Hand-over after the visit to the national postal operator, refit of the letter-tray lines.

They need a compact guided pneumatic cylinder: one air-driven stroke, with a tool plate that does not turn. It will push, stop and carry trays. The tender is for 3,000 a year over four years, with a ceiling of €120 each, so our works cost must stay under €65. Spares must be available for ten years, and their own fitters must be able to change seals with hand tools.

**Duty**
- Stroke 50 mm. Push 40 N at 5 bar, in line.
- At other stations, 1.3 kg carried across the stroke. Fully out, the plate's face may sag 0.3 mm. Unloaded, the plate may turn 0.1° each way.
- Up to 500 mm/s with a 0.1 kg tool, and 230 mm/s with 1.3 kg.
- Fitters must be able to shorten the return by up to 10 mm on the line. The extended position must not move.
- Supply up to 10 bar, dry and unoiled; proof 15 bar.
- Paper dust, 0 to 50 °C, five million cycles between seal changes.

**Room**
135 mm long when home, 70 wide, 30 high, without air fittings; 450 g at most.

**Fixed by their machines**
- Mounting on 40 x 23 mm, by M4 screws from above or M5 from below.
- Rear mounting by M4 on 50 x 18.
- M4 bolt heads in lengthwise slots underneath, 37 apart.
- Tools on M4 at 48 x 14.
- 3 mm dowels 23 apart on the plate, rear and underside.
- M5 air fittings, from above or from one side.
- Their reed switches slide into a groove with a 5.5 mm mouth, from above or below.

We make small pneumatic components. Tooling money for this job is €15,000 in all, and final assembly is by hand at one bench with two people.

**Design reasoning**

**What the loads ask for**

At 5 bar a 10 mm bore gives 0.5 × 78.5 = 39 N, already short of 40 N. A 12 mm bore gives 0.5 × 113 = 56.5 N going out. With a 6 mm rod the return is 0.5 × 84.8 = 42 N.

The hardest static case is 1.3 kg, or 13 N, across the plate at full stroke. The plate's face is then 63 mm ahead of the body. The hardest moving case is the end of the stroke, where the moving parts, about 150 g, arrive with the tool.

**Keeping the plate from turning**

A single flatted or square rod is the cheapest guide. With 0.04 mm of play across 6 mm it turns about 0.04/6 rad = 0.4°, four times the limit. The plate needs two guides well apart.

Stacking guides and cylinder takes a 10 mm bush, a 12 mm bore, three 1.5 mm walls and a 5.6 mm switch groove: 32 mm, over the 30 allowed. So the cylinder lies between the guides in one flat block. The mounting holes stand 11.5 mm off centre and their M5 threads reach 14 mm. With 1.5 mm of wall and a 10 mm bush, the guides come at 20.5 mm each side, a pitch of 41.

**Guides that hold 1.3 kg**

The rods are C45 steel, ground to 7.94 mm and chromed to about 7.96. They run in 8 mm sintered bronze bushes with 0.040 to 0.064 mm of play. The worst turn is 0.064/41 rad = 0.09° each way.

Only 25 mm of rod stays inside at full stroke, so two 10 mm bushes per rod sit within the first 24.5 mm. The sag is 0.064/23.4 × 64 = 0.17 mm from tilt, 0.03 from half the play and 0.02 from bending, about 0.23 in all. One 10 mm bush per rod would tilt more than 0.4 mm.

Ball bushes would remove the play. At 15 mm outside diameter they make the body higher and wider, need hardened rods, and cost several times as much. The works cost rules them out.

Taking the reactions at mid-bush, 13 N at the plate's face gives 77 + 64 = 141 N on the bushes. At a friction of 0.1 that drags 14 N, against 42 N of return force. At 50 °C the aluminium pitch outgrows the steel one by 41 × 11.5e-6 × 30 = 0.014 mm, which the play takes.

The piston rod must not share the side load. Its play at collar and piston lets it tilt (0.025 + 0.05)/15.8 × 61 = 0.29 mm at the plate's back, where the guides sag only about 0.2. The M3 plate bolt has a 3.4 mm hole, so the rod is clamped where it finds its own line.

**One section with the grooves in it**

The body gets two T-slots and four switch grooves, all undercut. Milling six such grooves 3,000 times a year would break the cost. A die-casting tool would break the €15,000, and a casting's pores could leak. An extrusion die gives the whole 58 x 26 mm section, with cores for the bore and guides, and should leave money for two small moulds.

The body is 6063-T6, sawn and faced to 79 mm. The bore is honed and hard anodised, and the piston runs on it directly. The switch grooves leave about 1.5 mm of wall over the bore and 1.2 over the end seats. At proof pressure the hoop stress there is 1.5 × 6.3/1.2 = 8 MPa.

**Getting air past the guide bores**

The top ports stand 18 mm off centre, above a guide bore, so a straight drilling would open into it. A 1.5 mm drilling at 35° runs through the port's foot and over the guide, into the cylinder's end. A pressed 1.8 mm ball shuts its mouth. At 500 mm/s the air moves at 113 × 0.5/1.77 = 32 m/s, which is easy.

The front side port lies in line with its top port. At the rear that place is taken by an M4 mounting thread, so the side port moves to 63 mm from the front. A lengthwise drilling, closed by a third ball, joins it to the top port. Two brass plugs shut the side ports until someone needs them.

**Closing the ends**

Screwed-in covers would need about an M14 thread, with 0.5 mm of metal under the switch grooves along its whole length. Size 13 retaining rings need one 1.1 mm groove at each end, with 0.7 mm over it outside the pressure. They also open with pliers.

Each end steps from 13 mm at the ring to a 12.6 seat and then the 12 bore, by 30° cones. The O-ring, 12.95 over, passes the ring groove untouched. The piston seal, 12.5 free, passes the air drilling.

The front collar is turned aluminium and carries the rod seal. The rear cover is free-cutting steel because it carries the adjuster.

**Shortening the return by 10 mm**

A clamp on one guide rod would land 20.5 mm off centre. A 0.3 kN blow there racks the guides with 6 N m. A screw through the plate would stand out of the tool face, with its lock nut under the tool.

An M5 x 30 bolt through the rear cover meets the piston on its axis. At 0.8 mm a turn, 10 mm takes 12.5 turns, after 3 idle ones. The extended stop is at the other end and does not move. A washer with a rubber lip seals the thread under the lock nut. Two keys on the cover hold it against the nut's torque, about 2 N m.

**Landing on urethane**

A ring in the collar and a disc in the piston take the blows, so no setting of the bolt lands metal on metal. I set the limit at 0.04 J. The 0.1 kg tool brings 0.5 × 0.25 × 0.5² = 0.031 J, and 1.3 kg at 230 mm/s brings 0.5 × 1.45 × 0.23² = 0.038 J. The blow under the bolt is estimated at 0.3 kN.

**Made, bought and put together**

Piston, magnet holder, rods, collar and cover are turned; the plate is milled from flat bar. Bushes, seals, rings, magnet, balls and screws are bought; the O-rings and screws are standard sizes, which keeps spares simple. There is no wiring of our own; the switches' leads run out along the grooves. Hoses go on M5 fittings in the ports.

1. Press balls and bushes into the body, with grease between each pair of bushes.
2. Fit the rear cover and its ring.
3. Put magnet holder, magnet and piston on the rod, stake its end, add disc and seal, and push it in from the front.
4. Slide the collar, with its seals and stop ring, over the rod and fit the front ring.
5. Stake the guide rods into the plate in a jig, slide them in, and tighten the plate bolt with threadlocker.
6. Add the stop bolt, plugs and label.

For new seals, the plate bolt comes out, the plate slides off with its rods, and front ring, collar and piston follow. The rear cover comes out once the stop bolt and rear ring are off.

**Check against the brief**

- Stroke 50 mm, return shortened by 10, extended position fixed: met.
- Push of 40 N: met in line, 56.5 N with 16 N over for seal drag. With 1.3 kg across at full stroke only about 2 N would be left for the seals, so a station should not count on both together.
- Sag 0.3 mm: met when new, about 0.23 with the load at the plate's face; a tray whose centre lies further out loads the bushes more. Turn 0.1°: met, 0.09 when new, but 0.008 mm more play would break it, so the bushes' wear over five million cycles must be worked out before release.
- Speeds: to be tested on the bumpers. The 0.04 J is assumed and the sums leave out the air's push, so the urethane's squeeze must be calculated first. 1.3 kg at 500 mm/s would bring 0.18 J, over four times the limit, so flow controls must be set.
- 10 bar working, 15 bar proof: to be tested. The balls beside the top ports grip under less than 0.7 mm of metal and are the first place to look for leaks.
- Size: met, 122 mm long when home, 61.5 wide over the plugs, 26 high, against 135, 70 and 30. Mass: met, about 400 g of 450.
- Mounting, tool, dowel, switch and air interfaces: met as drawn, on 40 x 23, 50 x 18, 37, 48 x 14 and 23 mm, with 5.5 mm switch mouths and M5 ports. The adjuster stands 30 mm out behind, so rear mounting needs a hole for it. The ports have only 4.5 mm of full thread, so fittings need short studs. The plate's dowel slot is 3 mm deep, so the pin there must be short too. The operator must be asked whether all three suit.
- Dust, unoiled air, 0 to 50 °C and five million cycles: to be tested. Grease is put in for life, but no wiper keeps paper dust off the rods. That stays open: wipers must be drawn in at the front bushes and the collar, where there is no room yet.
- Seals by hand tools: met, with circlip pliers and a small tool that folds the rod seal into its groove. Ten years of spares: not shown; the standard O-rings and screws serve it, but supply of the piston seal, U-cup and inverted rings has to be secured.
- Tooling of €15,000 and works cost of €65: not costed. The extruded section, plain bushes, retaining rings and bought seals serve them, but quotes must settle both. Whether two people can assemble 3,000 a year needs a timed trial.
- With the air off, only friction holds the plate. It closes to 5.5 mm from the body, so the machine needs a guard there.

design.py (build123d, millimetres) builds the pieces and their assembly, and ends with product, the parts list, where each made piece names the folder of its shop programs. Its other words: bodies: what moves as one, the first standing still; joins: how the copies of a body hold; joints: a tree, each at 0 in the pose drawn; after: joints that move first; holds_by: the pair that keeps a setting, or hand, or load; flexible: thin and springy; stops: copies that meet at the end of a range; order: each copy with the way it comes from, and how far; show: about six seconds of the product at work; stands: false if it is held, hung or bolted down; mounted: what a wall, door or bench holds; set: formed after fitting; carries: the load of its use; yearly: how many are made in a year; spec: the ratings, loads, sizes and flows of such a product; drives: what moves each axis; tools: tool points with their payload.

FILE: design.py
"""Compact guided pneumatic cylinder: 12 mm bore, 50 mm stroke, with an adjustable retraction stop.

The rods lie along x. The body's front face is x = 0, and the plate runs out toward -x.
Round pieces are built about their own z.
"""

from math import cos, pi, radians, sin, sqrt, tan

from build123d import *


# Rating
BORE = 12
STROKE = 50
ADJUSTMENT = 10  # by so much the stop bolt shortens the return
WORKING_BAR, MOST_BAR, PROOF_BAR = 5, 10, 15
GREASE = "lithium soap grease NLGI 2"  # put in for life; the air needs no oil

# ISO metric threads: diameter, pitch
M3, M4, M5 = (3, 0.5), (4, 0.7), (5, 0.8)
THREAD_MOUTH = 0.5  # a tapped hole's countersink is this much wider than the thread
EDGE = 0.2
LEAD_IN = 0.3
LEAD_ANGLE = 30  # of the cones that a seal passes

# Body: the extruded section
BODY_L, BODY_W, BODY_H = 79, 58, 26
AXIS_Z = BODY_H / 2
CORNER_R, DIE_R, LIP_R = 0.6, 0.4, 0.2
END_EDGE = 0.4  # chamfer across the top and the underside at both ends
CHANNEL_Y, CHANNEL_TOP, CHANNEL_FLOOR, CHANNEL_DEPTH = 20.3, 7, 2.4, 3.7
FLUTE_Y, FLUTE_TOP, FLUTE_FLOOR, FLUTE_DEPTH = -24, 2.4, 1, 1
SWITCH_SPAN, SWITCH_MOUTH, SWITCH_DEPTH = 14.3, 13.2, 5.6
SWITCH_SINK, SWITCH_SINK_W = 0.5, 16.8  # lips and rib lie below the mounting face
SWITCH_LIP, SWITCH_THROAT = 1.2, 2  # depths at which the lip ends and the wall begins
RIB_TOP, RIB_WEB = 2.2, 1.3
T_PITCH, T_NECK, T_WIDTH, T_LIP, T_HEIGHT, T_RELIEF = 37, 4.4, 7.4, 2, 3.7, 0.5  # T-slots for ISO 4017 M4 heads
T_MOUTH = 0.6
CORE_D = 11  # the cylinder bore as extruded
GUIDE_PITCH = 41
GUIDE_WAY_D = 9  # clears the guide rod behind its bushes

# Body: seats. Each end steps down from the ring's bore to the cover's seat and then to the cylinder bore,
# so the gasket passes clear of the ring groove, and the piston seal clear of the air passage.
RING_BORE, RING_LAND, RING_GROOVE_D, RING_GROOVE_W = 13, 1, 13.6, 1.1  # groove to DIN 472
RING_SINK = RING_LAND + RING_GROOVE_W
COVER_END_PLAY = 0.1  # lets the ring into its groove behind the longest cover
COVER_SINK = RING_SINK + COVER_END_PLAY
FLANGE_T = 1.2  # of collar and head cover, in the ring's bore
FLANGE_DEPTH = COVER_SINK + FLANGE_T
SEAT_D, SEAT_PAST = 12.6, 0.5  # of collar and head cover; how far it runs past the air passage
KEY_SPAN, KEY_W, KEY_BLEND = 17.6, 3, 1.1  # two keyways hold the head cover against the lock nut's torque
BUSH_SEAT_DEPTH = 24.5
VENT_R, VENT_DEPTH = 2.5, 0.5  # let the guide bores breathe when the rear face is bolted down

# Body: mounting faces
MOUNT_X, MOUNT_PITCH_X, MOUNT_PITCH_Y = 5, 40, 23
MOUNT_D, MOUNT_CBORE_D, MOUNT_CBORE_DEPTH = 4.3, 8, 4.5  # for ISO 4762 M4
MOUNT_THREAD_DEPTH = 10  # M5 from below and M4 from the rear
REAR_PITCH_Y, REAR_PITCH_Z, REAR_DRILL_DEPTH = 50, 18, 11.3
DOWEL_D, DOWEL_PITCH = 3, 23  # H7, for ISO 2338 pins
DOWEL_DEPTH = 6  # in the underside and the rear
DOWEL_PILOT_D, DOWEL_PILOT_PAST = 2.8, 0.7

# Body: air
FRONT_PORT_X, REAR_PORT_X, REAR_SIDE_PORT_X = 11, 72, 63  # ports M5 x 0.8, for fittings with a 4 long stud and a 7.8 gasket
TOP_PORT_Y, SIDE_PORT_Z = -18, 21
PORT_FULL_THREAD, PORT_TAP_LEAD, PORT_TAP_CLEAR = 4.5, 1.5 * M5[1], 1.5 * M5[1]  # cut by a bottoming tap of form E
PORT_THREAD_DEPTH = PORT_FULL_THREAD + PORT_TAP_LEAD
PORT_DRILL_DEPTH = PORT_THREAD_DEPTH + PORT_TAP_CLEAR
PASSAGE_D, PASSAGE_ANGLE = 1.5, 35  # slanted drillings, square to the flute's flank, through each top port into the seat
PASSAGE_UP, PASSAGE_DOWN = 4, 20.6  # the slanted drilling's ends, from its ball
LINK_D, LINK_PAST = 2, 0.5  # drilling from each side port; how far it and the gallery between the rear ports cross
BALL_D, BALL_Y, BALL_Z = 1.8, -22.4, 24.6  # the balls shut the drillings' mouths, and grip no nearer a port than the rim of its gasket
BALL_SEAT_D, BALL_SINK = 1.75, 1.5  # reamed seat; depth of the gallery's ball
BALL_SEAT_PAST = sqrt(BALL_D**2 - PASSAGE_D**2) / 2  # from a ball's centre to the shoulder that it is pressed against

# Plate
PLATE_T, PLATE_W, PLATE_H = 7.5, 56, 22
PLATE_GAP = 5.5  # to the body, when home
PLATE_EDGE = 0.3
PLATE_HOLES_Y, PLATE_HOLES_Z, PLATE_HOLE_MOUTH = 48, 14, 4.8
SLOT_L, SLOT_DEPTH = 3.6, 3
PLATE_DOWEL_DEPTH = 5
BOLT_CLEAR_D, BOLT_CBORE_D, BOLT_CBORE_DEPTH = 3.4, 6.5, 3.6  # for ISO 4762 M3
PLATE_BOLT_L, PLATE_BOLT_HEAD_D, PLATE_BOLT_HEAD, PLATE_BOLT_KEY, PLATE_BOLT_SOCKET = 10, 5.5, 3, 2.5, 1.6  # ISO 4762 M3 x 10
STAKE_MOUTH_D = 9

# Guides
GUIDE_D, GUIDE_PLAY = 8, 0.06  # the chrome takes 0.02 of the play; the press's mandrel sizes the bushes to H7
GUIDE_END_X = 75
GUIDE_SPIGOT_D, GUIDE_PRESS = 6, 0.02
GUIDE_SINK = 0.7  # the staked end lies below the plate's face
GUIDE_STAKE_STOCK = 0.24
GUIDE_END_CHAMFER = 0.5
CENTRE_D, CENTRE_ANGLE = 1.8, 90
BUSH_D, BUSH_L, BUSH_PRESS = 10, 10, 0.04  # oil-filled sintered bronze; the room between each pair holds grease
BUSH_SINK = 0.5  # of the front bushes, set by the press's stepped mandrel

# Piston rod
ROD_D, ROD_PLAY = 6, 0.06  # the collar's anodising takes 0.01 of the play
ROD_FLATS, ROD_FLATS_L = 5, 3
ROD_THREAD_DEPTH, ROD_DRILL_DEPTH = 7.5, 9.5
ROD_STAKE_STOCK = 0.28
SPIGOT_D, SPIGOT_PRESS, SPIGOT_HEAD_D = 4, 0.02, 5.4

# Piston, magnet and seals
PISTON_L, PISTON_PLAY = 6.5, 0.1
PISTON_RECESS_DEPTH = 2  # takes the rod's staked end and the piston's bumper
PISTON_GROOVE_D, PISTON_GROOVE_W, PISTON_GROOVE_AT = 8, 2, 1.5
PISTON_SEAL_D, PISTON_SEAL_W = 12.5, 1.6  # free size
HOLDER_D, HOLDER_FLANGE, HOLDER_HUB_D, HOLDER_BORE = 10.5, 1.3, 7, 4.1
MAGNET_D, MAGNET_L, MAGNET_PLAY = 11.5, 3, 0.1
MAGNET_END_PLAY = 0.2  # the hub takes the staking force, and the brittle magnet none
HOLDER_HUB_L = MAGNET_L + MAGNET_END_PLAY
HOLDER_L = HOLDER_FLANGE + HOLDER_HUB_L

# Collar and head cover
COLLAR_L, COVER_L = 7.8, 3.8
SEAT_PLAY = 0.1  # the coats of body and cover take 0.035 of it
COLLAR_LIP, COLLAR_LIP_D = 0.9, 7  # the rod seal is folded in through this lip
ROD_GROOVE_D, ROD_GROOVE_W = 9, 2.6
ROD_SEAL_W, ROD_SEAL_HEEL, ROD_SEAL_LIP, ROD_SEAL_SQUEEZE = 2.3, 1.1, 0.55, 0.15
GASKET_BORE, GASKET_CORD = 10.5, 1
GASKET_GROOVE_D, GASKET_GROOVE_W = 11, 1.4
COLLAR_GROOVE_AT, COVER_GROOVE_AT = 2.2, 0.6  # from the inner face
BOSS_D, BOSS_OUT = 8.5, 5
BOSS_NECK_D, BOSS_NECK_L = 7.5, 3.5  # room for the ring's lugs and the pliers' tips
RING_T, RING_BACK, RING_OFFSET, RING_GAP = 1, 1.6, 0.3, 2.6  # an inverted circlip, whose lugs clear rod and boss
RING_LUG_D, RING_EYE_D, RING_EYE_R, RING_EYE_ANGLE = 2.2, 1.2, 5.7, 24

# Bumpers: a ring in the collar, and a disc in the piston that meets the head cover or the stop bolt
BUMPER_D, BUMPER_BORE, BUMPER_SINK, BUMPER_PROUD, BUMPER_PLAY = 9, 6.4, 1.2, 1, 0.1
UNDERCUT_D, UNDERCUT_W = 9.8, 0.7  # a bumper's flange snaps in here
BUMPER_NOTCH_W, BUMPER_NOTCH_DEPTH, BUMPER_NOTCHES = 1.2, 0.4, 4  # let air reach the whole piston face
BUMPER_PAD_D = 4.6  # the disc's middle stays whole for the stop bolt's tip

# Stop bolt, lock nut and seal washer
STOP_L, STOP_AF, STOP_HEAD, STOP_TIP = 30, 8, 3.5, 0.6  # ISO 4017 M5 x 30
STOP_CLEAR = 2.4  # tip to the piston's bumper at full stroke
STOP_CLOCK = 25  # how the hexagon stands, in degrees
NUT_H = 4  # DIN 934 M5
HEX_CHAMFER = 0.4
WASHER_D, WASHER_BORE, WASHER_T, WASHER_R = 12, 6.6, 1.6, 0.5
WASHER_LIP_D, WASHER_LIP_T = 4, 2  # free size; the lip reaches the thread's root

# Side plugs
PLUG_AF, PLUG_HEAD, PLUG_SLOT_W, PLUG_SLOT_DEPTH = 7, 3, 1, 1.2
PLUG_CHAMFER = 0.2
PLUG_SHANK, PLUG_NECK_D, PLUG_NECK_L, PLUG_TIP = 4.5, 3.9, 1.2, 0.5  # 4 long past the gasket
PLUG_CLOCK = (12, -10)  # how the slots stand, in degrees
PLUG_GASKET_D, PLUG_GASKET_BORE, PLUG_GASKET_T = 7.8, 4.7, 0.5  # forced over the thread, it stays on the plug's neck

# Label
LABEL_X, LABEL_Z, LABEL_L, LABEL_H, LABEL_R, LABEL_T = 36.5, 11.5, 26.5, 17, 1, 0.1

# Places along the axis, with the piston home
COLLAR_X = COVER_SINK + COLLAR_L  # inner faces of collar and head cover
COVER_X = BODY_L - COVER_SINK - COVER_L
PISTON_X = COVER_X - BUMPER_PROUD - PISTON_L
HOLDER_X = COLLAR_X + BUMPER_PROUD + STROKE
ROD_L = PLATE_GAP + HOLDER_X
SPIGOT_L = HOLDER_L + PISTON_L - PISTON_RECESS_DEPTH
GUIDE_L = PLATE_GAP + GUIDE_END_X
GUIDE_SPIGOT_L = PLATE_T - GUIDE_SINK
PLATE_X = -PLATE_GAP - PLATE_T
FRONT_SEAT_DEPTH = FRONT_PORT_X + PASSAGE_D / 2 + SEAT_PAST
REAR_SEAT_DEPTH = BODY_L - REAR_PORT_X + PASSAGE_D / 2 + SEAT_PAST
BOSS_L = COVER_SINK + BOSS_OUT
WASHER_X = BODY_L + BOSS_OUT
STOP_X = COVER_X + STOP_CLEAR + STOP_L
STOP_TURNS = (ADJUSTMENT + STOP_CLEAR) / M5[1]
NUT_TURNS = (STOP_X - WASHER_X - WASHER_T - NUT_H) / M5[1]  # from the washer up to the bolt's head

# Hole patterns
GUIDE_YS = (-GUIDE_PITCH / 2, GUIDE_PITCH / 2)
DOWEL_YS = (-DOWEL_PITCH / 2, DOWEL_PITCH / 2)
DOWEL_X = MOUNT_X + MOUNT_PITCH_X / 2
MOUNT_HOLES = [(MOUNT_X + i * MOUNT_PITCH_X, j * MOUNT_PITCH_Y / 2) for i, j in ((0, -1), (0, 1), (1, 1), (1, -1))]
CORNERS = ((-1, -1), (-1, 1), (1, 1), (1, -1))
REAR_HOLES = [(i * REAR_PITCH_Y / 2, AXIS_Z + j * REAR_PITCH_Z / 2) for i, j in CORNERS]
PLATE_HOLES = [(i * PLATE_HOLES_Y / 2, j * PLATE_HOLES_Z / 2) for i, j in CORNERS]
TOP_PORT_XS = (FRONT_PORT_X, REAR_PORT_X)
SIDE_PORT_XS = (FRONT_PORT_X, REAR_SIDE_PORT_X)
LINK_DEPTH = BODY_W / 2 + TOP_PORT_Y + LINK_PAST
GALLERY_DEPTH = BODY_L - REAR_SIDE_PORT_X + LINK_D / 2 + LINK_PAST
PASSAGE_OUT = Vector(0, -cos(radians(PASSAGE_ANGLE)), sin(radians(PASSAGE_ANGLE)))


def on_passage(x, up=0):
    """A point on the slanted drilling at x, so far outward from its ball."""
    return Vector(x, BALL_Y, BALL_Z) + PASSAGE_OUT * up


def lead(depth):
    """The length of a lead-in cone of that radial depth."""
    return depth / tan(radians(LEAD_ANGLE))


def half_section(*corners):
    """Half the section of a round piece, as (radius, z)."""
    with BuildSketch(Plane.XZ) as section:
        Polygon(*corners, align=None)
    return section.sketch


def tapped_hole(thread, depth, drilled):
    d, pitch = thread
    CounterSinkHole(d / 2, (d + THREAD_MOUTH) / 2, depth, counter_sink_angle=90)
    Hole((d - pitch) / 2, drilled)


def dowel_hole(depth):
    Hole(DOWEL_D / 2, depth)
    Hole(DOWEL_PILOT_D / 2, depth + DOWEL_PILOT_PAST)


def mirrored(half):
    """A groove's corners (across, depth, radius), from one flank to the other."""
    return half + [(-across, depth, r) for across, depth, r in reversed(half)]


def body_outline():
    """The corners (y, z, radius) of the extruded section."""
    switch = mirrored([
        (SWITCH_SINK_W / 2, 0, DIE_R), (SWITCH_SINK_W / 2 - SWITCH_SINK, SWITCH_SINK, DIE_R),
        (SWITCH_MOUTH / 2, SWITCH_SINK, LIP_R), (SWITCH_MOUTH / 2, SWITCH_LIP, DIE_R),
        (SWITCH_SPAN / 2, SWITCH_THROAT, CORNER_R), (SWITCH_SPAN / 2, SWITCH_DEPTH, CORNER_R),
        (RIB_WEB / 2, SWITCH_DEPTH, CORNER_R), (RIB_WEB / 2, SWITCH_THROAT, CORNER_R),
        (RIB_TOP / 2, SWITCH_LIP, DIE_R), (RIB_TOP / 2, SWITCH_SINK, LIP_R)])
    channel = mirrored([(CHANNEL_TOP / 2, 0, CORNER_R), (CHANNEL_FLOOR / 2, CHANNEL_DEPTH, CORNER_R)])
    flute = mirrored([(FLUTE_TOP / 2, 0, DIE_R), (FLUTE_FLOOR / 2, FLUTE_DEPTH, DIE_R)])
    roof = T_LIP + T_HEIGHT
    t_slot = mirrored([
        (T_NECK / 2 + T_MOUTH, 0, DIE_R), (T_NECK / 2, T_MOUTH, DIE_R), (T_NECK / 2, T_LIP, DIE_R),
        (T_WIDTH / 2, T_LIP, DIE_R), (T_WIDTH / 2, roof, DIE_R),
        (T_NECK / 2 + T_RELIEF, roof, DIE_R), (T_NECK / 2, roof + T_RELIEF, DIE_R)])
    top = [(y + across, BODY_H - depth, r) for y, groove in ((CHANNEL_Y, channel), (0, switch), (FLUTE_Y, flute)) for across, depth, r in groove]
    bottom = [(y - across, depth, r) for y, groove in ((-T_PITCH / 2, t_slot), (0, switch), (T_PITCH / 2, t_slot)) for across, depth, r in groove]
    side = BODY_W / 2
    return [(side, BODY_H, CORNER_R), *top, (-side, BODY_H, CORNER_R), (-side, 0, CORNER_R), *bottom, (side, 0, CORNER_R)]


def body_section():
    """The section as it leaves the die, with its three holes."""
    corners = body_outline()
    with BuildSketch(Plane.YZ) as section:
        Polygon(*[(y, z) for y, z, _ in corners], align=None)
        for radius in (CORNER_R, DIE_R, LIP_R):
            fillet([section.vertices().sort_by_distance((y, z, 0))[0] for y, z, r in corners if r == radius], radius)
        with Locations((0, AXIS_Z)):
            Circle(CORE_D / 2, mode=Mode.SUBTRACT)
        with Locations(*[(y, AXIS_Z) for y in GUIDE_YS]):
            Circle(GUIDE_WAY_D / 2, mode=Mode.SUBTRACT)
    return section.sketch


def cover_seat(depth):
    """The wall of one end as (depth, radius): ring groove, cone into the seat, seat, and cone into the cylinder bore."""
    mouth, groove, seat, bore = RING_BORE / 2, RING_GROOVE_D / 2, SEAT_D / 2, BORE / 2
    return [(0, mouth), (RING_LAND, mouth), (RING_LAND, groove), (RING_SINK, groove), (RING_SINK, mouth), (FLANGE_DEPTH, mouth),
            (FLANGE_DEPTH + lead(mouth - seat), seat), (depth, seat), (depth + lead(seat - bore), bore)]


def keyed_outline(play=0, plane=Plane.XY):
    """The ring's bore with its two keyways; less the play, the head cover's flange."""
    with BuildSketch(plane) as outline:
        Circle((RING_BORE - play) / 2)
        SlotOverall(KEY_SPAN - play, KEY_W - play)
        fillet(outline.vertices().sort_by_distance((0, 0, 0))[:4], KEY_BLEND + play / 2)
    return outline.sketch


def make_body():
    def front(y, z): return Plane((0, y, z), z_dir=(-1, 0, 0))
    def rear(y, z): return Plane((BODY_L, y, z), x_dir=(0, 1, 0), z_dir=(1, 0, 0))
    def under(x, y): return Plane((x, y, 0), z_dir=(0, 0, -1))

    with BuildPart() as body:
        extrude(body_section(), BODY_L, dir=(1, 0, 0))

        # Cylinder bore with the seats of collar and head cover, the keyways, and a lead-in at each mouth
        with BuildSketch(Plane.XY.offset(AXIS_Z)):
            rear_seat = [(BODY_L - depth, r) for depth, r in reversed(cover_seat(REAR_SEAT_DEPTH))]
            Polygon((0, 0), *cover_seat(FRONT_SEAT_DEPTH), *rear_seat, (BODY_L, 0), align=None)
        revolve(axis=Axis((0, 0, AXIS_Z), (1, 0, 0)), mode=Mode.SUBTRACT)
        extrude(keyed_outline(plane=rear(0, AXIS_Z)), FLANGE_DEPTH, dir=(-1, 0, 0), mode=Mode.SUBTRACT)
        ends = body.faces().sort_by(Axis.X)
        chamfer([edge for end in (ends[0], ends[-1]) for edge in end.inner_wires().sort_by(SortBy.LENGTH)[-1].edges()], LEAD_IN)

        # Chamfers across both ends
        with BuildSketch(Plane.XZ):
            with Locations((BODY_L / 2, AXIS_Z)), GridLocations(BODY_L, BODY_H, 2, 2):
                RegularPolygon(END_EDGE, 4)
        extrude(amount=BODY_W, both=True, mode=Mode.SUBTRACT)

        # Bush seats, and the vents of the guide bores
        with Locations(*[front(y, AXIS_Z) for y in GUIDE_YS]):
            CounterSinkHole(BUSH_D / 2, BUSH_D / 2 + LEAD_IN, BUSH_SEAT_DEPTH, counter_sink_angle=90)
        vent_l = (BODY_W - GUIDE_PITCH) / 2
        with Locations(*[(BODY_L + VENT_R - VENT_DEPTH, side * (BODY_W - vent_l) / 2, AXIS_Z) for side in (-1, 1)]):
            Cylinder(VENT_R, vent_l, rotation=(90, 0, 0), mode=Mode.SUBTRACT)

        # Mounting from the top, the underside and the rear
        with Locations(*[(x, y, BODY_H) for x, y in MOUNT_HOLES]):
            CounterBoreHole(MOUNT_D / 2, MOUNT_CBORE_D / 2, MOUNT_CBORE_DEPTH, BODY_H)
            CounterSinkHole(MOUNT_CBORE_D / 2, MOUNT_CBORE_D / 2 + EDGE, MOUNT_CBORE_DEPTH, counter_sink_angle=90)
        with Locations(*[under(x, y) for x, y in MOUNT_HOLES]):
            tapped_hole(M5, MOUNT_THREAD_DEPTH, MOUNT_THREAD_DEPTH)
        with Locations(*[rear(y, z) for y, z in REAR_HOLES]):
            tapped_hole(M4, MOUNT_THREAD_DEPTH, REAR_DRILL_DEPTH)
        with Locations(*[under(DOWEL_X, y) for y in DOWEL_YS], *[rear(y, AXIS_Z) for y in DOWEL_YS]):
            dowel_hole(DOWEL_DEPTH)

        # Ports, and the drillings that join each pair to its end of the bore
        with Locations(*[(x, TOP_PORT_Y, BODY_H) for x in TOP_PORT_XS]):
            tapped_hole(M5, PORT_THREAD_DEPTH, PORT_DRILL_DEPTH)
        with Locations(*[Plane((x, -BODY_W / 2, SIDE_PORT_Z), z_dir=(0, -1, 0)) for x in SIDE_PORT_XS]):
            tapped_hole(M5, PORT_THREAD_DEPTH, PORT_DRILL_DEPTH)
            Hole(LINK_D / 2, LINK_DEPTH)
        with Locations(rear(TOP_PORT_Y, SIDE_PORT_Z)):
            Hole(PASSAGE_D / 2, GALLERY_DEPTH)
            Hole(BALL_SEAT_D / 2, BALL_SINK + BALL_SEAT_PAST)
        with Locations(*[Plane(on_passage(x, PASSAGE_UP), z_dir=PASSAGE_OUT) for x in TOP_PORT_XS]):
            Hole(PASSAGE_D / 2, PASSAGE_UP + PASSAGE_DOWN)
            Hole(BALL_SEAT_D / 2, PASSAGE_UP + BALL_SEAT_PAST)
    return body.part


def make_plate():
    """The tool face is x = 0; the rods come from +x."""
    def face(y, z): return Plane((0, y, z), x_dir=(0, 1, 0), z_dir=(-1, 0, 0))
    def back(y, z): return Plane((PLATE_T, y, z), z_dir=(1, 0, 0))

    with BuildPart() as plate:
        Box(PLATE_T, PLATE_W, PLATE_H, align=(Align.MIN, Align.CENTER, Align.CENTER))
        chamfer(plate.edges().filter_by(Axis.X), PLATE_EDGE)

        # Guide rods: pressed in from the back, staked into the countersinks
        with Locations(*[face(y, 0) for y in GUIDE_YS]):
            CounterSinkHole(GUIDE_SPIGOT_D / 2, STAKE_MOUTH_D / 2, PLATE_T, counter_sink_angle=90)
        with Locations(*[back(y, 0) for y in GUIDE_YS]):
            CounterSinkHole(GUIDE_SPIGOT_D / 2, GUIDE_SPIGOT_D / 2 + LEAD_IN, PLATE_T, counter_sink_angle=90)

        # Bolt of the piston rod
        with Locations(face(0, 0)):
            CounterSinkHole(BOLT_CBORE_D / 2, BOLT_CBORE_D / 2 + EDGE, BOLT_CBORE_DEPTH, counter_sink_angle=90)
            Hole(BOLT_CLEAR_D / 2, PLATE_T)

        # Tool face: four threads, a dowel hole and a dowel slot
        with Locations(*[side(y, z) for side in (face, back) for y, z in PLATE_HOLES]):
            CounterSinkHole(M4[0] / 2, PLATE_HOLE_MOUTH / 2, PLATE_T, counter_sink_angle=90)
        with Locations(*[face(y, 0) for y in DOWEL_YS]):
            dowel_hole(PLATE_DOWEL_DEPTH)
        with BuildSketch(face(DOWEL_YS[1], 0)):
            SlotOverall(SLOT_L, DOWEL_D)
        extrude(amount=-SLOT_DEPTH, mode=Mode.SUBTRACT)
    return plate.part


def make_guide_rod(staked=True):
    """The shoulder is z = 0. Before staking, the head's metal stands on the spigot's end."""
    r, spigot, head = (GUIDE_D - GUIDE_PLAY) / 2, (GUIDE_SPIGOT_D + GUIDE_PRESS) / 2, STAKE_MOUTH_D / 2 - GUIDE_SINK
    end = GUIDE_SPIGOT_L if staked else GUIDE_SPIGOT_L + GUIDE_STAKE_STOCK
    tip = [(head, -end), (spigot, -end + head - spigot)] if staked else [(spigot - EDGE, -end), (spigot, -end + EDGE)]
    with BuildPart() as rod:
        revolve(half_section((0, -end), *tip, (spigot, 0), (r, 0), (r, GUIDE_L - lead(GUIDE_END_CHAMFER)),
                             (r - GUIDE_END_CHAMFER, GUIDE_L), (0, GUIDE_L)), Axis.Z)
        centre_depth = CENTRE_D / 2 / tan(radians(CENTRE_ANGLE / 2))
        revolve(half_section((0, -end), (CENTRE_D / 2, -end), (0, centre_depth - end)), Axis.Z, mode=Mode.SUBTRACT)
    return rod.part


def make_guide_bush():
    outer, inner = (BUSH_D + BUSH_PRESS) / 2, GUIDE_D / 2
    with BuildPart() as bush:
        Cylinder(outer, BUSH_L, align=(Align.CENTER, Align.CENTER, Align.MIN))
        Hole(inner, BUSH_L)
        chamfer(bush.edges().filter_by(GeomType.CIRCLE), EDGE)
    return bush.part


def make_piston_rod(staked=True):
    """The end that bears on the plate is z = 0. Before staking, the head's metal stands on the spigot's end."""
    r, spigot, head = (ROD_D - ROD_PLAY) / 2, (SPIGOT_D + SPIGOT_PRESS) / 2, SPIGOT_HEAD_D / 2
    end = ROD_L + SPIGOT_L + (0 if staked else ROD_STAKE_STOCK)
    tip = [(spigot, end - head + spigot), (head, end)] if staked else [(spigot, end - EDGE), (spigot - EDGE, end)]
    with BuildPart() as rod:
        revolve(half_section((0, 0), (r - LEAD_IN, 0), (r, lead(LEAD_IN)), (r, ROD_L), (spigot, ROD_L), *tip, (0, end)), Axis.Z)
        with Locations(Plane.XY.reverse()):
            tapped_hole(M3, ROD_THREAD_DEPTH, ROD_DRILL_DEPTH)

        # Spanner flats, which run out in a ramp that the rod seal can climb
        flat, out = ROD_FLATS / 2, ROD_D / 2
        with BuildSketch(Plane.YZ):
            Polygon((flat, 0), (out, 0), (out, ROD_FLATS_L + lead(out - flat)), (flat, ROD_FLATS_L), align=None)
            mirror(about=Plane.YZ)
        extrude(amount=out, both=True, mode=Mode.SUBTRACT)
    return rod.part


def bumper_recess(depth):
    """The undercut recess that a bumper snaps into, as (radius, depth) from the middle of its floor to its mouth."""
    mouth, undercut, lip = BUMPER_D / 2, UNDERCUT_D / 2, depth - UNDERCUT_W
    return [(0, depth), (undercut, depth), (undercut, lip), (mouth, lip), (mouth, EDGE), (mouth + EDGE, 0)]


def make_piston():
    """The face toward the magnet is z = 0."""
    r, groove, groove_end = (BORE - PISTON_PLAY) / 2, PISTON_GROOVE_D / 2, PISTON_GROOVE_AT + PISTON_GROOVE_W
    recess = [(radius, PISTON_L - depth) for radius, depth in reversed(bumper_recess(PISTON_RECESS_DEPTH))]
    with BuildPart() as piston:
        revolve(half_section((0, 0), (r - EDGE, 0), (r, EDGE), (r, PISTON_GROOVE_AT), (groove, PISTON_GROOVE_AT), (groove, groove_end),
                             (r, groove_end), (r, PISTON_L - lead(LEAD_IN)), (r - LEAD_IN, PISTON_L), *recess), Axis.Z)
        with Locations((0, 0, PISTON_L - PISTON_RECESS_DEPTH)):
            CounterSinkHole(SPIGOT_D / 2, SPIGOT_HEAD_D / 2, PISTON_L, counter_sink_angle=90)
        with Locations(Plane.XY.reverse()):
            CounterSinkHole(SPIGOT_D / 2, SPIGOT_D / 2 + LEAD_IN, EDGE + LEAD_IN, counter_sink_angle=90)
    return piston.part


def make_magnet_holder():
    """The face on the rod's shoulder is z = 0."""
    r, hub = HOLDER_D / 2, HOLDER_HUB_D / 2
    with BuildPart() as holder:
        revolve(half_section((0, 0), (r - EDGE, 0), (r, EDGE), (r, HOLDER_FLANGE), (hub, HOLDER_FLANGE),
                             (hub, HOLDER_L - LEAD_IN), (hub - LEAD_IN, HOLDER_L), (0, HOLDER_L)), Axis.Z)
        with Locations(Plane.XY.reverse()):
            CounterSinkHole(HOLDER_BORE / 2, HOLDER_BORE / 2 + LEAD_IN, HOLDER_L, counter_sink_angle=90)
    return holder.part


def make_magnet():
    with BuildPart() as magnet:
        Cylinder(MAGNET_D / 2, MAGNET_L, align=(Align.CENTER, Align.CENTER, Align.MIN))
        Hole((HOLDER_HUB_D + MAGNET_PLAY) / 2, MAGNET_L)
        chamfer(magnet.edges().filter_by(GeomType.CIRCLE), LEAD_IN)
    return magnet.part


def make_piston_seal():
    with BuildPart() as seal:
        with BuildSketch(Plane.XZ):
            with Locations(((PISTON_SEAL_D + PISTON_GROOVE_D) / 4, 0)):
                SlotOverall((PISTON_SEAL_D - PISTON_GROOVE_D) / 2, PISTON_SEAL_W)
        revolve(axis=Axis.Z)
    return seal.part


def cover_nose(groove_at):
    """What collar and head cover share, as (radius, z): the lead-in and the gasket's groove."""
    r, groove, groove_end = (SEAT_D - SEAT_PLAY) / 2, GASKET_GROOVE_D / 2, groove_at + GASKET_GROOVE_W
    return [(r - LEAD_IN, 0), (r, LEAD_IN), (r, groove_at), (groove, groove_at), (groove, groove_end), (r, groove_end)]


def collar_flange():
    """The cone that the collar rests on, as (radius, z) of its foot and its top."""
    r, flange = (SEAT_D - SEAT_PLAY) / 2, (RING_BORE - SEAT_PLAY) / 2
    top = COLLAR_L - FLANGE_T - lead(SEAT_PLAY / 2)
    return [(r, top - lead(flange - r)), (flange, top)]


def make_collar():
    """The inner face is z = 0."""
    flange, groove_end = (RING_BORE - SEAT_PLAY) / 2, COLLAR_L - COLLAR_LIP
    with BuildPart() as collar:
        revolve(half_section(*bumper_recess(BUMPER_SINK), *cover_nose(COLLAR_GROOVE_AT), *collar_flange(),
                             (flange, COLLAR_L - EDGE), (flange - EDGE, COLLAR_L), (0, COLLAR_L)), Axis.Z)
        with Locations(Plane.XY.offset(BUMPER_SINK).reverse()):
            CounterSinkHole(ROD_D / 2, ROD_D / 2 + EDGE, COLLAR_L, counter_sink_angle=90)
        with Locations((0, 0, groove_end)):
            Cylinder(ROD_GROOVE_D / 2, ROD_GROOVE_W, align=(Align.CENTER, Align.CENTER, Align.MAX), mode=Mode.SUBTRACT)
        with Locations((0, 0, COLLAR_L)):
            CounterSinkHole(COLLAR_LIP_D / 2, COLLAR_LIP_D / 2 + LEAD_IN, COLLAR_LIP, counter_sink_angle=2 * LEAD_ANGLE)
    return collar.part


def make_rod_seal():
    """A U-cup with its heel at z = 0 and its lips toward +z."""
    inner, outer = ROD_D / 2, ROD_GROOVE_D / 2
    lip_in, lip_out = inner - ROD_SEAL_SQUEEZE, outer + ROD_SEAL_SQUEEZE
    with BuildPart() as seal:
        revolve(half_section((inner, 0), (outer, 0), (outer, ROD_SEAL_HEEL), (lip_out, ROD_SEAL_W), (lip_out - ROD_SEAL_LIP, ROD_SEAL_W),
                             ((inner + outer) / 2, ROD_SEAL_HEEL), (lip_in + ROD_SEAL_LIP, ROD_SEAL_W), (lip_in, ROD_SEAL_W),
                             (inner, ROD_SEAL_HEEL)), Axis.Z)
    return seal.part


def make_head_cover():
    """The inner face is z = 0. It rests on its two keys."""
    r, neck, boss = (SEAT_D - SEAT_PLAY) / 2, BOSS_NECK_D / 2, BOSS_D / 2
    neck_end, end = COVER_L + BOSS_NECK_L, COVER_L + BOSS_L
    with BuildPart() as cover:
        revolve(half_section((0, 0), *cover_nose(COVER_GROOVE_AT), (r, COVER_L), (neck, COVER_L), (neck, neck_end), (boss, neck_end),
                             (boss, end - EDGE), (boss - EDGE, end), (0, end)), Axis.Z)
        extrude(keyed_outline(SEAT_PLAY, Plane.XY.offset(COVER_L - FLANGE_T)), FLANGE_T, dir=(0, 0, 1))
        with Locations((0, 0, end), Plane.XY.reverse().location):
            tapped_hole(M5, end, end)
    return cover.part


def bumper_disc(sink):
    """A urethane disc for a recess of that depth, with its flange at the back and air notches in its face."""
    height, rim, pad = sink + BUMPER_PROUD, BUMPER_D / 2, BUMPER_PAD_D / 2
    with BuildPart(mode=Mode.PRIVATE) as disc:
        Cylinder((BUMPER_D - BUMPER_PLAY) / 2, height, align=(Align.CENTER, Align.CENTER, Align.MIN))
        Cylinder((UNDERCUT_D - BUMPER_PLAY) / 2, UNDERCUT_W - BUMPER_PLAY, align=(Align.CENTER, Align.CENTER, Align.MIN))
        with Locations((0, 0, height)), PolarLocations((rim + pad) / 2, BUMPER_NOTCHES, start_angle=45):
            Box(rim - pad, BUMPER_NOTCH_W, 2 * BUMPER_NOTCH_DEPTH, mode=Mode.SUBTRACT)
    return disc.part


def make_bumper():
    """The back is z = 0."""
    with BuildPart() as bumper:
        add(bumper_disc(BUMPER_SINK))
        Hole(BUMPER_BORE / 2)
    return bumper.part


def make_piston_bumper():
    """The back is z = 0."""
    with BuildPart() as bumper:
        add(bumper_disc(PISTON_RECESS_DEPTH))
    return bumper.part


def make_cover_gasket():
    with BuildPart() as gasket:
        Torus((GASKET_BORE + GASKET_CORD) / 2, GASKET_CORD / 2)
    return gasket.part


def make_retaining_ring():
    eyes = [(RING_EYE_R * cos(radians(RING_EYE_ANGLE)), side * RING_EYE_R * sin(radians(RING_EYE_ANGLE))) for side in (-1, 1)]
    with BuildPart() as ring:
        with BuildSketch():
            Circle(RING_GROOVE_D / 2)
            with Locations((RING_OFFSET, 0)):
                Circle(RING_GROOVE_D / 2 - RING_BACK + RING_OFFSET, mode=Mode.SUBTRACT)
            Rectangle(RING_GROOVE_D, RING_GAP, align=(Align.MIN, Align.CENTER), mode=Mode.SUBTRACT)
            with Locations(*eyes):
                Circle(RING_LUG_D / 2)
                Circle(RING_EYE_D / 2, mode=Mode.SUBTRACT)
        extrude(amount=RING_T)
    return ring.part


def hexagon(across_flats, height, chamfer_depth, both=False):
    """A hexagon on z = 0 with its corners turned off, on top or at both ends."""
    flat, corner = across_flats / 2, across_flats / 2 / cos(radians(30))
    foot = [(flat, 0), (corner, chamfer_depth)] if both else [(corner, 0)]
    with BuildPart(mode=Mode.PRIVATE) as head:
        with BuildSketch():
            RegularPolygon(flat, 6, major_radius=False)
        extrude(amount=height)
        revolve(half_section((0, 0), *foot, (corner, height - chamfer_depth), (flat, height), (0, height)), Axis.Z, mode=Mode.INTERSECT)
    return head.part


def make_stop_bolt():
    r = M5[0] / 2
    with BuildPart() as bolt:
        add(hexagon(STOP_AF, STOP_HEAD, HEX_CHAMFER))
        revolve(half_section((0, -STOP_L), (r - STOP_TIP, -STOP_L), (r, STOP_TIP - STOP_L), (r, 0), (0, 0)), Axis.Z)
    return bolt.part


def make_lock_nut():
    with BuildPart() as nut:
        add(hexagon(STOP_AF, NUT_H, HEX_CHAMFER, both=True))
        Hole(M5[0] / 2, NUT_H)
    return nut.part


def make_seal_washer():
    with BuildPart() as washer:
        Cylinder(WASHER_D / 2, WASHER_T, align=(Align.CENTER, Align.CENTER, Align.MIN))
        fillet(washer.edges().filter_by(GeomType.CIRCLE), WASHER_R)
        Hole(WASHER_BORE / 2, WASHER_T)
    return washer.part


def make_washer_lip():
    """The rubber bonded into the seal washer: a bead that the nut squeezes into the thread."""
    inner, outer, proud = WASHER_LIP_D / 2, WASHER_BORE / 2, (WASHER_LIP_T - WASHER_T) / 2
    middle = (inner + outer) / 2
    with BuildPart() as lip:
        revolve(half_section((outer, 0), (outer, WASHER_T), (middle, WASHER_T + proud), (inner, WASHER_T / 2), (middle, -proud)), Axis.Z)
    return lip.part


def make_port_plug():
    """The face that bears on the gasket is z = 0."""
    r, neck = M5[0] / 2, PLUG_NECK_D / 2
    with BuildPart() as plug:
        add(hexagon(PLUG_AF, PLUG_HEAD, PLUG_CHAMFER))
        revolve(half_section((0, -PLUG_SHANK), (r - PLUG_TIP, -PLUG_SHANK), (r, PLUG_TIP - PLUG_SHANK), (r, -PLUG_NECK_L),
                             (neck, -PLUG_NECK_L), (neck, 0), (0, 0)), Axis.Z)
        with Locations((0, 0, PLUG_HEAD)):
            Box(PLUG_SLOT_W, 2 * PLUG_AF, 2 * PLUG_SLOT_DEPTH, mode=Mode.SUBTRACT)
    return plug.part


def make_plug_gasket():
    with BuildPart() as gasket:
        Cylinder(PLUG_GASKET_D / 2, PLUG_GASKET_T, align=(Align.CENTER, Align.CENTER, Align.MIN))
        Hole(PLUG_GASKET_BORE / 2, PLUG_GASKET_T)
    return gasket.part


def make_ball():
    with BuildPart() as ball:
        Sphere(BALL_D / 2)
    return ball.part


def make_plate_bolt():
    r, head = M3[0] / 2, PLATE_BOLT_HEAD_D / 2
    with BuildPart() as bolt:
        revolve(half_section((0, -PLATE_BOLT_L), (r - LEAD_IN, -PLATE_BOLT_L), (r, LEAD_IN - PLATE_BOLT_L), (r, 0), (head, 0),
                             (head, PLATE_BOLT_HEAD - LEAD_IN), (head - LEAD_IN, PLATE_BOLT_HEAD), (0, PLATE_BOLT_HEAD)), Axis.Z)
        with BuildSketch(Plane.XY.offset(PLATE_BOLT_HEAD)):
            RegularPolygon(PLATE_BOLT_KEY / 2, 6, major_radius=False)
        extrude(amount=-PLATE_BOLT_SOCKET, mode=Mode.SUBTRACT)
    return bolt.part


def make_label():
    with BuildPart() as label:
        with BuildSketch():
            RectangleRounded(LABEL_L, LABEL_H, LABEL_R)
        extrude(amount=LABEL_T)
    return label.part


def rearward(x, y=0, clock=0):
    """On an axis of the body, with the piece's z toward the rear."""
    return Pos(x, y, AXIS_Z) * Rot(clock, 0, 0) * Rot(0, 90, 0)


def forward(x, y=0):
    """On an axis of the body, with the piece's z toward the plate."""
    return Pos(x, y, AXIS_Z) * Rot(0, -90, 0)


def on_side(x, z, out=0, clock=0):
    """On the plugged side, with the piece's z outward."""
    return Pos(x, -BODY_W / 2 - out, z) * Rot(90, 0, 0) * Rot(0, 0, clock)

if __name__ == "__main__":
    guide_rod, bush, gasket = make_guide_rod(), make_guide_bush(), make_cover_gasket()
    ring, ball, plug, plug_gasket = make_retaining_ring(), make_ball(), make_port_plug(), make_plug_gasket()
    assembly = Compound(children=[
        Location() * make_body(),  # Body-1
        *[Pos(on_passage(x)) * ball for x in TOP_PORT_XS],  # Passage ball
        Pos(BODY_L - BALL_SINK, TOP_PORT_Y, SIDE_PORT_Z) * ball,  # Passage ball-3
        *[rearward(x, y) * bush for x in (BUSH_SEAT_DEPTH - BUSH_L, BUSH_SINK) for y in GUIDE_YS],  # Guide bush
        forward(COLLAR_X) * make_collar(),  # Collar-1
        rearward(COVER_SINK + COLLAR_LIP) * make_rod_seal(),  # Rod seal-1
        forward(COLLAR_X - COLLAR_GROOVE_AT - GASKET_GROOVE_W / 2) * gasket,  # Cover gasket-1
        rearward(COLLAR_X - BUMPER_SINK) * make_bumper(),  # Bumper-1
        forward(RING_SINK) * ring,  # Retaining ring-1
        rearward(COVER_X, clock=90) * make_head_cover(),  # Head cover-1
        rearward(COVER_X + COVER_GROOVE_AT + GASKET_GROOVE_W / 2) * gasket,  # Cover gasket-2
        rearward(BODY_L - RING_SINK, clock=90) * ring,  # Retaining ring-2
        rearward(-PLATE_GAP) * make_piston_rod(),  # Piston rod-1
        rearward(HOLDER_X) * make_magnet_holder(),  # Magnet holder-1
        rearward(HOLDER_X + HOLDER_FLANGE) * make_magnet(),  # Magnet-1
        rearward(PISTON_X) * make_piston(),  # Piston-1
        rearward(PISTON_X + PISTON_GROOVE_AT + PISTON_GROOVE_W / 2) * make_piston_seal(),  # Piston seal-1
        rearward(HOLDER_X + SPIGOT_L) * make_piston_bumper(),  # Piston bumper-1
        Pos(PLATE_X, 0, AXIS_Z) * make_plate(),  # Plate-1
        *[rearward(-PLATE_GAP, y) * guide_rod for y in GUIDE_YS],  # Guide rod
        forward(PLATE_X + BOLT_CBORE_DEPTH) * make_plate_bolt(),  # Plate bolt-1
        rearward(WASHER_X) * make_seal_washer(),  # Seal washer-1
        rearward(WASHER_X) * make_washer_lip(),  # Washer lip-1
        rearward(WASHER_X + WASHER_T) * make_lock_nut(),  # Lock nut-1
        rearward(STOP_X, clock=STOP_CLOCK) * make_stop_bolt(),  # Stop bolt-1
        *[on_side(x, SIDE_PORT_Z) * plug_gasket for x in SIDE_PORT_XS],  # Plug gasket
        *[on_side(x, SIDE_PORT_Z, PLUG_GASKET_T, clock) * plug for x, clock in zip(SIDE_PORT_XS, PLUG_CLOCK)],  # Port plug
        on_side(LABEL_X, LABEL_Z) * make_label(),  # Label-1
    ])


def thread(size, start, end, male=False):
    return {"male": male, "d": size[0], "pitch": size[1], "from": start, "to": end}


AHEAD, BEHIND, SIDE = [-1, 0, 0], [1, 0, 0], [0, -1, 0]
PUSH = round(0.1 * pi * BORE**2 / 4, 1)  # newtons a bar, going out

# Air: filtered, 1.2 to 10 bar, from the machine's 5/2 valve; its dump valve is the stop circuit.
# The rear top port extends the plate and the front one brings it home. There is no electric part;
# the magnet works reed switches that the user slides into the grooves.
# Both ends of the stroke land on urethane, at any setting of the stop bolt. They are rated for 0.04 J: the full speed
# with a light tool, and 230 mm/s, set at the flow controls, with the full payload.
# The bolt is set with the air off. The plate closes to 5.5 from the body, so the machine's guard keeps fingers out.
# Bore, seals, gaskets, piston rod, guide rods and the room between the bushes are greased as they go together.
product = {
    "name": "Compact guided pneumatic cylinder, 12 x 50, adjustable retraction",
    "yearly": 3000,
    "pieces": {
        "Body": {"folder": "body", "material": "aluminium 6063-T6", "finish": "anodised aluminium",
                 "threads": [thread(M5, [x, -BODY_W / 2, SIDE_PORT_Z], [x, PORT_THREAD_DEPTH - BODY_W / 2, SIDE_PORT_Z]) for x in SIDE_PORT_XS]},
        "Plate": {"folder": "plate", "material": "mild steel S235", "finish": "nickel",
                  "threads": [thread(M4, [0, y, z], [PLATE_T, y, z]) for y, z in PLATE_HOLES]},
        "Guide rod": {"folder": "guide_rod", "material": "steel C45", "finish": "chrome", "set": True},
        "Piston rod": {"folder": "piston_rod", "material": "stainless steel 304", "finish": "stainless steel", "set": True},
        "Piston": {"folder": "piston", "material": "aluminium 6061-T6", "finish": "anodised aluminium"},
        "Magnet holder": {"folder": "magnet_holder", "material": "stainless steel 303", "finish": "stainless steel"},
        "Collar": {"folder": "collar", "material": "aluminium 6061-T6", "finish": "anodised aluminium"},
        "Head cover": {"folder": "head_cover", "material": "free-cutting steel 11SMnPb30", "finish": "nickel",
                       "threads": [thread(M5, [0, 0, 0], [0, 0, COVER_L + BOSS_L])]},
        "Bumper": {"folder": "bumper", "material": "TPU", "finish": "#d9c58a plastic"},
        "Piston bumper": {"folder": "piston_bumper", "material": "TPU", "finish": "#d9c58a plastic"},
        "Port plug": {"folder": "port_plug", "material": "brass C360", "finish": "nickel",
                      "threads": [thread(M5, [0, 0, -PLUG_NECK_L], [0, 0, -PLUG_SHANK], male=True)]},
        "Label": {"folder": "label", "material": "PET", "finish": "#d8d8dc plastic"},
        "Guide bush": {"bought": f"oil-impregnated sintered bronze bush 8 x 10 x 10, with {GREASE}", "material": "sintered bronze", "finish": "bronze"},
        "Magnet": {"bought": "bonded NdFeB ring magnet 11.5 x 7.1 x 3, axial", "material": "magnet", "finish": "dark grey plastic", "grams": 1.1},
        "Piston seal": {"bought": f"pneumatic piston seal 12 x 8 x 1.6, NBR, with {GREASE}", "material": "rubber NBR", "finish": "black rubber"},
        "Rod seal": {"bought": f"pneumatic U-cup rod seal 6 x 9 x 2.3, NBR, with {GREASE}", "material": "rubber NBR", "finish": "black rubber"},
        "Cover gasket": {"bought": "ORING 10.5x1", "material": "rubber NBR"},
        "Retaining ring": {"bought": "inverted internal circlip 13 x 1", "material": "spring steel", "finish": "blackened steel", "flexible": True},
        "Passage ball": {"bought": "BALL 1.8", "material": "stainless steel 420", "finish": "stainless steel"},
        "Plate bolt": {"bought": "ISO4762 M3x10", "material": "alloy steel 42CrMo4", "finish": "nickel"},
        "Stop bolt": {"bought": "ISO4017 M5x30", "material": "bolt steel 23MnB4", "finish": "nickel"},
        "Lock nut": {"bought": "hexagon nut DIN 934 M5", "material": "steel", "finish": "nickel",
                     "threads": [thread(M5, [0, 0, 0], [0, 0, NUT_H])]},
        "Seal washer": {"bought": "thread seal washer M5, steel and NBR", "material": "steel", "finish": "nickel"},
        "Washer lip": {"bought": "thread seal washer M5, steel and NBR", "material": "rubber NBR", "finish": "black rubber"},
        "Plug gasket": {"bought": "polyester sealing washer M5, 7.8 x 4.7 x 0.5", "material": "PET", "finish": "#cfdde0 plastic", "flexible": True},
    },
    "bodies": {
        "body": ["Body-1"],
        "slide": ["Piston rod-1", "Magnet holder-1", "Magnet-1", "Piston-1", "Piston seal-1", "Piston bumper-1",
                  "Plate-1", "Guide rod-1", "Guide rod-2", "Plate bolt-1"],
        "stop bolt": ["Stop bolt-1"],
        "lock nut": ["Lock nut-1"],
    },
    "joins": [
        *[[f"Passage ball-{n}", "Body-1", "press"] for n in (1, 2, 3)],
        *[[f"Guide bush-{n}", "Body-1", "press"] for n in (1, 2, 3, 4)],
        ["Bumper-1", "Collar-1", "snap"],
        ["Piston bumper-1", "Piston-1", "snap"],
        ["Piston rod-1", "Piston-1", "stake"],  # pressed on first, which seals the spigot; it clamps the magnet holder
        *[[f"Guide rod-{n}", "Plate-1", "stake"] for n in (1, 2)],  # pressed in first, in a jig that holds both rods parallel at their pitch
        ["Plate bolt-1", "Piston rod-1", "glue"],  # threadlocker, at 1.4 N m
        ["Label-1", "Body-1", "glue"],
    ],
    "joints": [
        {"name": "stroke", "type": "slide", "on": "body", "moves": "slide", "at": [0, 0, AXIS_Z], "axis": AHEAD, "range": [0, STROKE]},
        # The rated adjustment; the bolt itself goes 3 further in, and screws right out
        {"name": "stop", "type": "screw", "on": "body", "moves": "stop bolt", "at": [WASHER_X, 0, AXIS_Z], "axis": AHEAD, "pitch": M5[1],
         "range": [0, 360 * STOP_TURNS], "after": {"stroke": ADJUSTMENT, "lock": 360 * STOP_TURNS}, "holds_by": ["Lock nut-1", "Seal washer-1"]},
        {"name": "lock", "type": "screw", "on": "stop bolt", "moves": "lock nut", "at": [WASHER_X, 0, AXIS_Z], "axis": BEHIND, "pitch": M5[1],
         "range": [0, 360 * NUT_TURNS]},
    ],
    "stops": [
        {"joint": "stroke", "at": 0, "between": ["Piston bumper-1", "Head cover-1"]},
        {"joint": "stroke", "at": STROKE, "between": ["Magnet holder-1", "Bumper-1"]},
        {"joint": "lock", "at": 0, "between": ["Lock nut-1", "Seal washer-1"]},
        {"joint": "lock", "at": 360 * NUT_TURNS, "between": ["Lock nut-1", "Stop bolt-1"]},
    ],
    # The push going out; the return gives three quarters of it
    "drives": [{"joint": "stroke", "by": ["Body-1", "Piston-1"], "rated": PUSH * WORKING_BAR, "peak": PUSH * MOST_BAR, "speed": 500}],
    "tools": [{"on": "Plate-1", "at": [PLATE_X, 0, AXIS_Z], "payload_kg": 1.3}],
    "order": [
        {"put": ["Body-1"]},
        {"put": ["Passage ball-1", "Passage ball-2"], "from": list(PASSAGE_OUT), "travel": 12},
        {"put": ["Passage ball-3"], "from": BEHIND, "travel": 10},
        {"put": ["Guide bush-1", "Guide bush-2"], "from": AHEAD, "travel": 30},
        {"put": ["Guide bush-3", "Guide bush-4"], "from": AHEAD, "travel": 20},  # then 0.1 g of grease between each pair
        {"group": "head cover", "steps": [
            {"put": ["Head cover-1"]},
            {"put": ["Cover gasket-2"], "from": AHEAD, "travel": 10}]},
        {"put": ["@head cover"], "from": BEHIND, "travel": 15},  # gasket greased, keys in their keyways
        {"put": ["Retaining ring-2"], "from": BEHIND, "travel": 15},  # squeezed at the boss's neck, with its gap over a keyway
        {"group": "piston", "steps": [
            {"put": ["Piston rod-1"]},
            {"put": ["Magnet holder-1"], "from": BEHIND, "travel": 15},
            {"put": ["Magnet-1"], "from": BEHIND, "travel": 15},
            {"put": ["Piston-1"], "from": BEHIND, "travel": 15},
            {"put": ["Piston bumper-1"], "from": BEHIND, "travel": 10},
            {"put": ["Piston seal-1"], "from": BEHIND, "travel": 15}]},
        {"put": ["@piston"], "from": AHEAD, "travel": 80},  # bore, seal and rod greased
        {"group": "collar", "steps": [
            {"put": ["Collar-1"]},
            {"put": ["Rod seal-1"], "from": AHEAD, "travel": 10},  # folded by a fitting tool, and its groove filled with grease
            {"put": ["Bumper-1"], "from": BEHIND, "travel": 10},
            {"put": ["Cover gasket-1"], "from": BEHIND, "travel": 10}]},
        {"put": ["@collar"], "from": AHEAD, "travel": 25},  # gasket greased
        {"put": ["Retaining ring-1"], "from": AHEAD, "travel": 15},
        {"group": "guide", "steps": [
            {"put": ["Plate-1"]},
            {"put": ["Guide rod-1", "Guide rod-2"], "from": BEHIND, "travel": 15}]},
        {"put": ["@guide"], "from": AHEAD, "travel": 90},  # rods greased, and their staked ends oiled
        {"put": ["Plate bolt-1"], "from": AHEAD, "travel": 20},
        {"group": "stop", "steps": [
            {"put": ["Stop bolt-1"]},
            {"put": ["Lock nut-1"], "from": AHEAD, "travel": 25},
            {"put": ["Seal washer-1", "Washer lip-1"], "from": AHEAD, "travel": 20}]},
        {"put": ["@stop"], "from": BEHIND, "travel": 20},
        *[step for n in (1, 2) for step in (
            {"group": f"plug {n}", "steps": [
                {"put": [f"Port plug-{n}"]},
                {"put": [f"Plug gasket-{n}"], "from": [0, 1, 0], "travel": 8}]},
            {"put": [f"@plug {n}"], "from": SIDE, "travel": 12})],
        {"put": ["Label-1"], "from": SIDE, "travel": 10},
    ],
    "show": [
        {"move": {"stroke": STROKE}, "seconds": 0.7},
        {"move": {"stroke": 0}, "seconds": 0.7},
        {"move": {"stroke": STROKE}, "seconds": 0.7},
        {"move": {"lock": 360 * STOP_TURNS}, "seconds": 1},
        {"move": {"stop": 360 * STOP_TURNS}, "seconds": 1},
        {"move": {"stroke": ADJUSTMENT}, "seconds": 0.7},
        {"move": {"stroke": STROKE}, "seconds": 0.7},
        {"move": {"stroke": ADJUSTMENT}, "seconds": 0.7},
    ],
    "stands": False,
    "mounted": ["Body-1"],
    "carries": [{"on": ["Plate-1"], "newtons": 13}],
    "spec": {
        "grams": 400,
        "size": [None, None, BODY_H],
        "mates": [["Body-1", "M5"], ["Plate-1", "M4"]],
        "work": [{"drive": "stroke", "by": "fluid", "out": "stroke", "travel": STROKE, "newtons": 40, "rated": PUSH * WORKING_BAR}],
        "loads": [{"in": "Body-1", "bar": PROOF_BAR}, {"on": "Plate-1", "newtons": 13, "way": [0, 0, -1]}],
        "flows": [
            {"of": "air", "bar": MOST_BAR, "in": [FRONT_PORT_X, TOP_PORT_Y, BODY_H - 1], "out": [HOLDER_X / 2, 0, AXIS_Z + (BORE + ROD_D) / 4], "bore": 1.5},
            {"of": "air", "bar": MOST_BAR, "in": [REAR_PORT_X, TOP_PORT_Y, BODY_H - 1], "out": [COVER_X - 5, 0, AXIS_Z], "open": {"stroke": STROKE}, "bore": 1.5},
        ],
    },
}
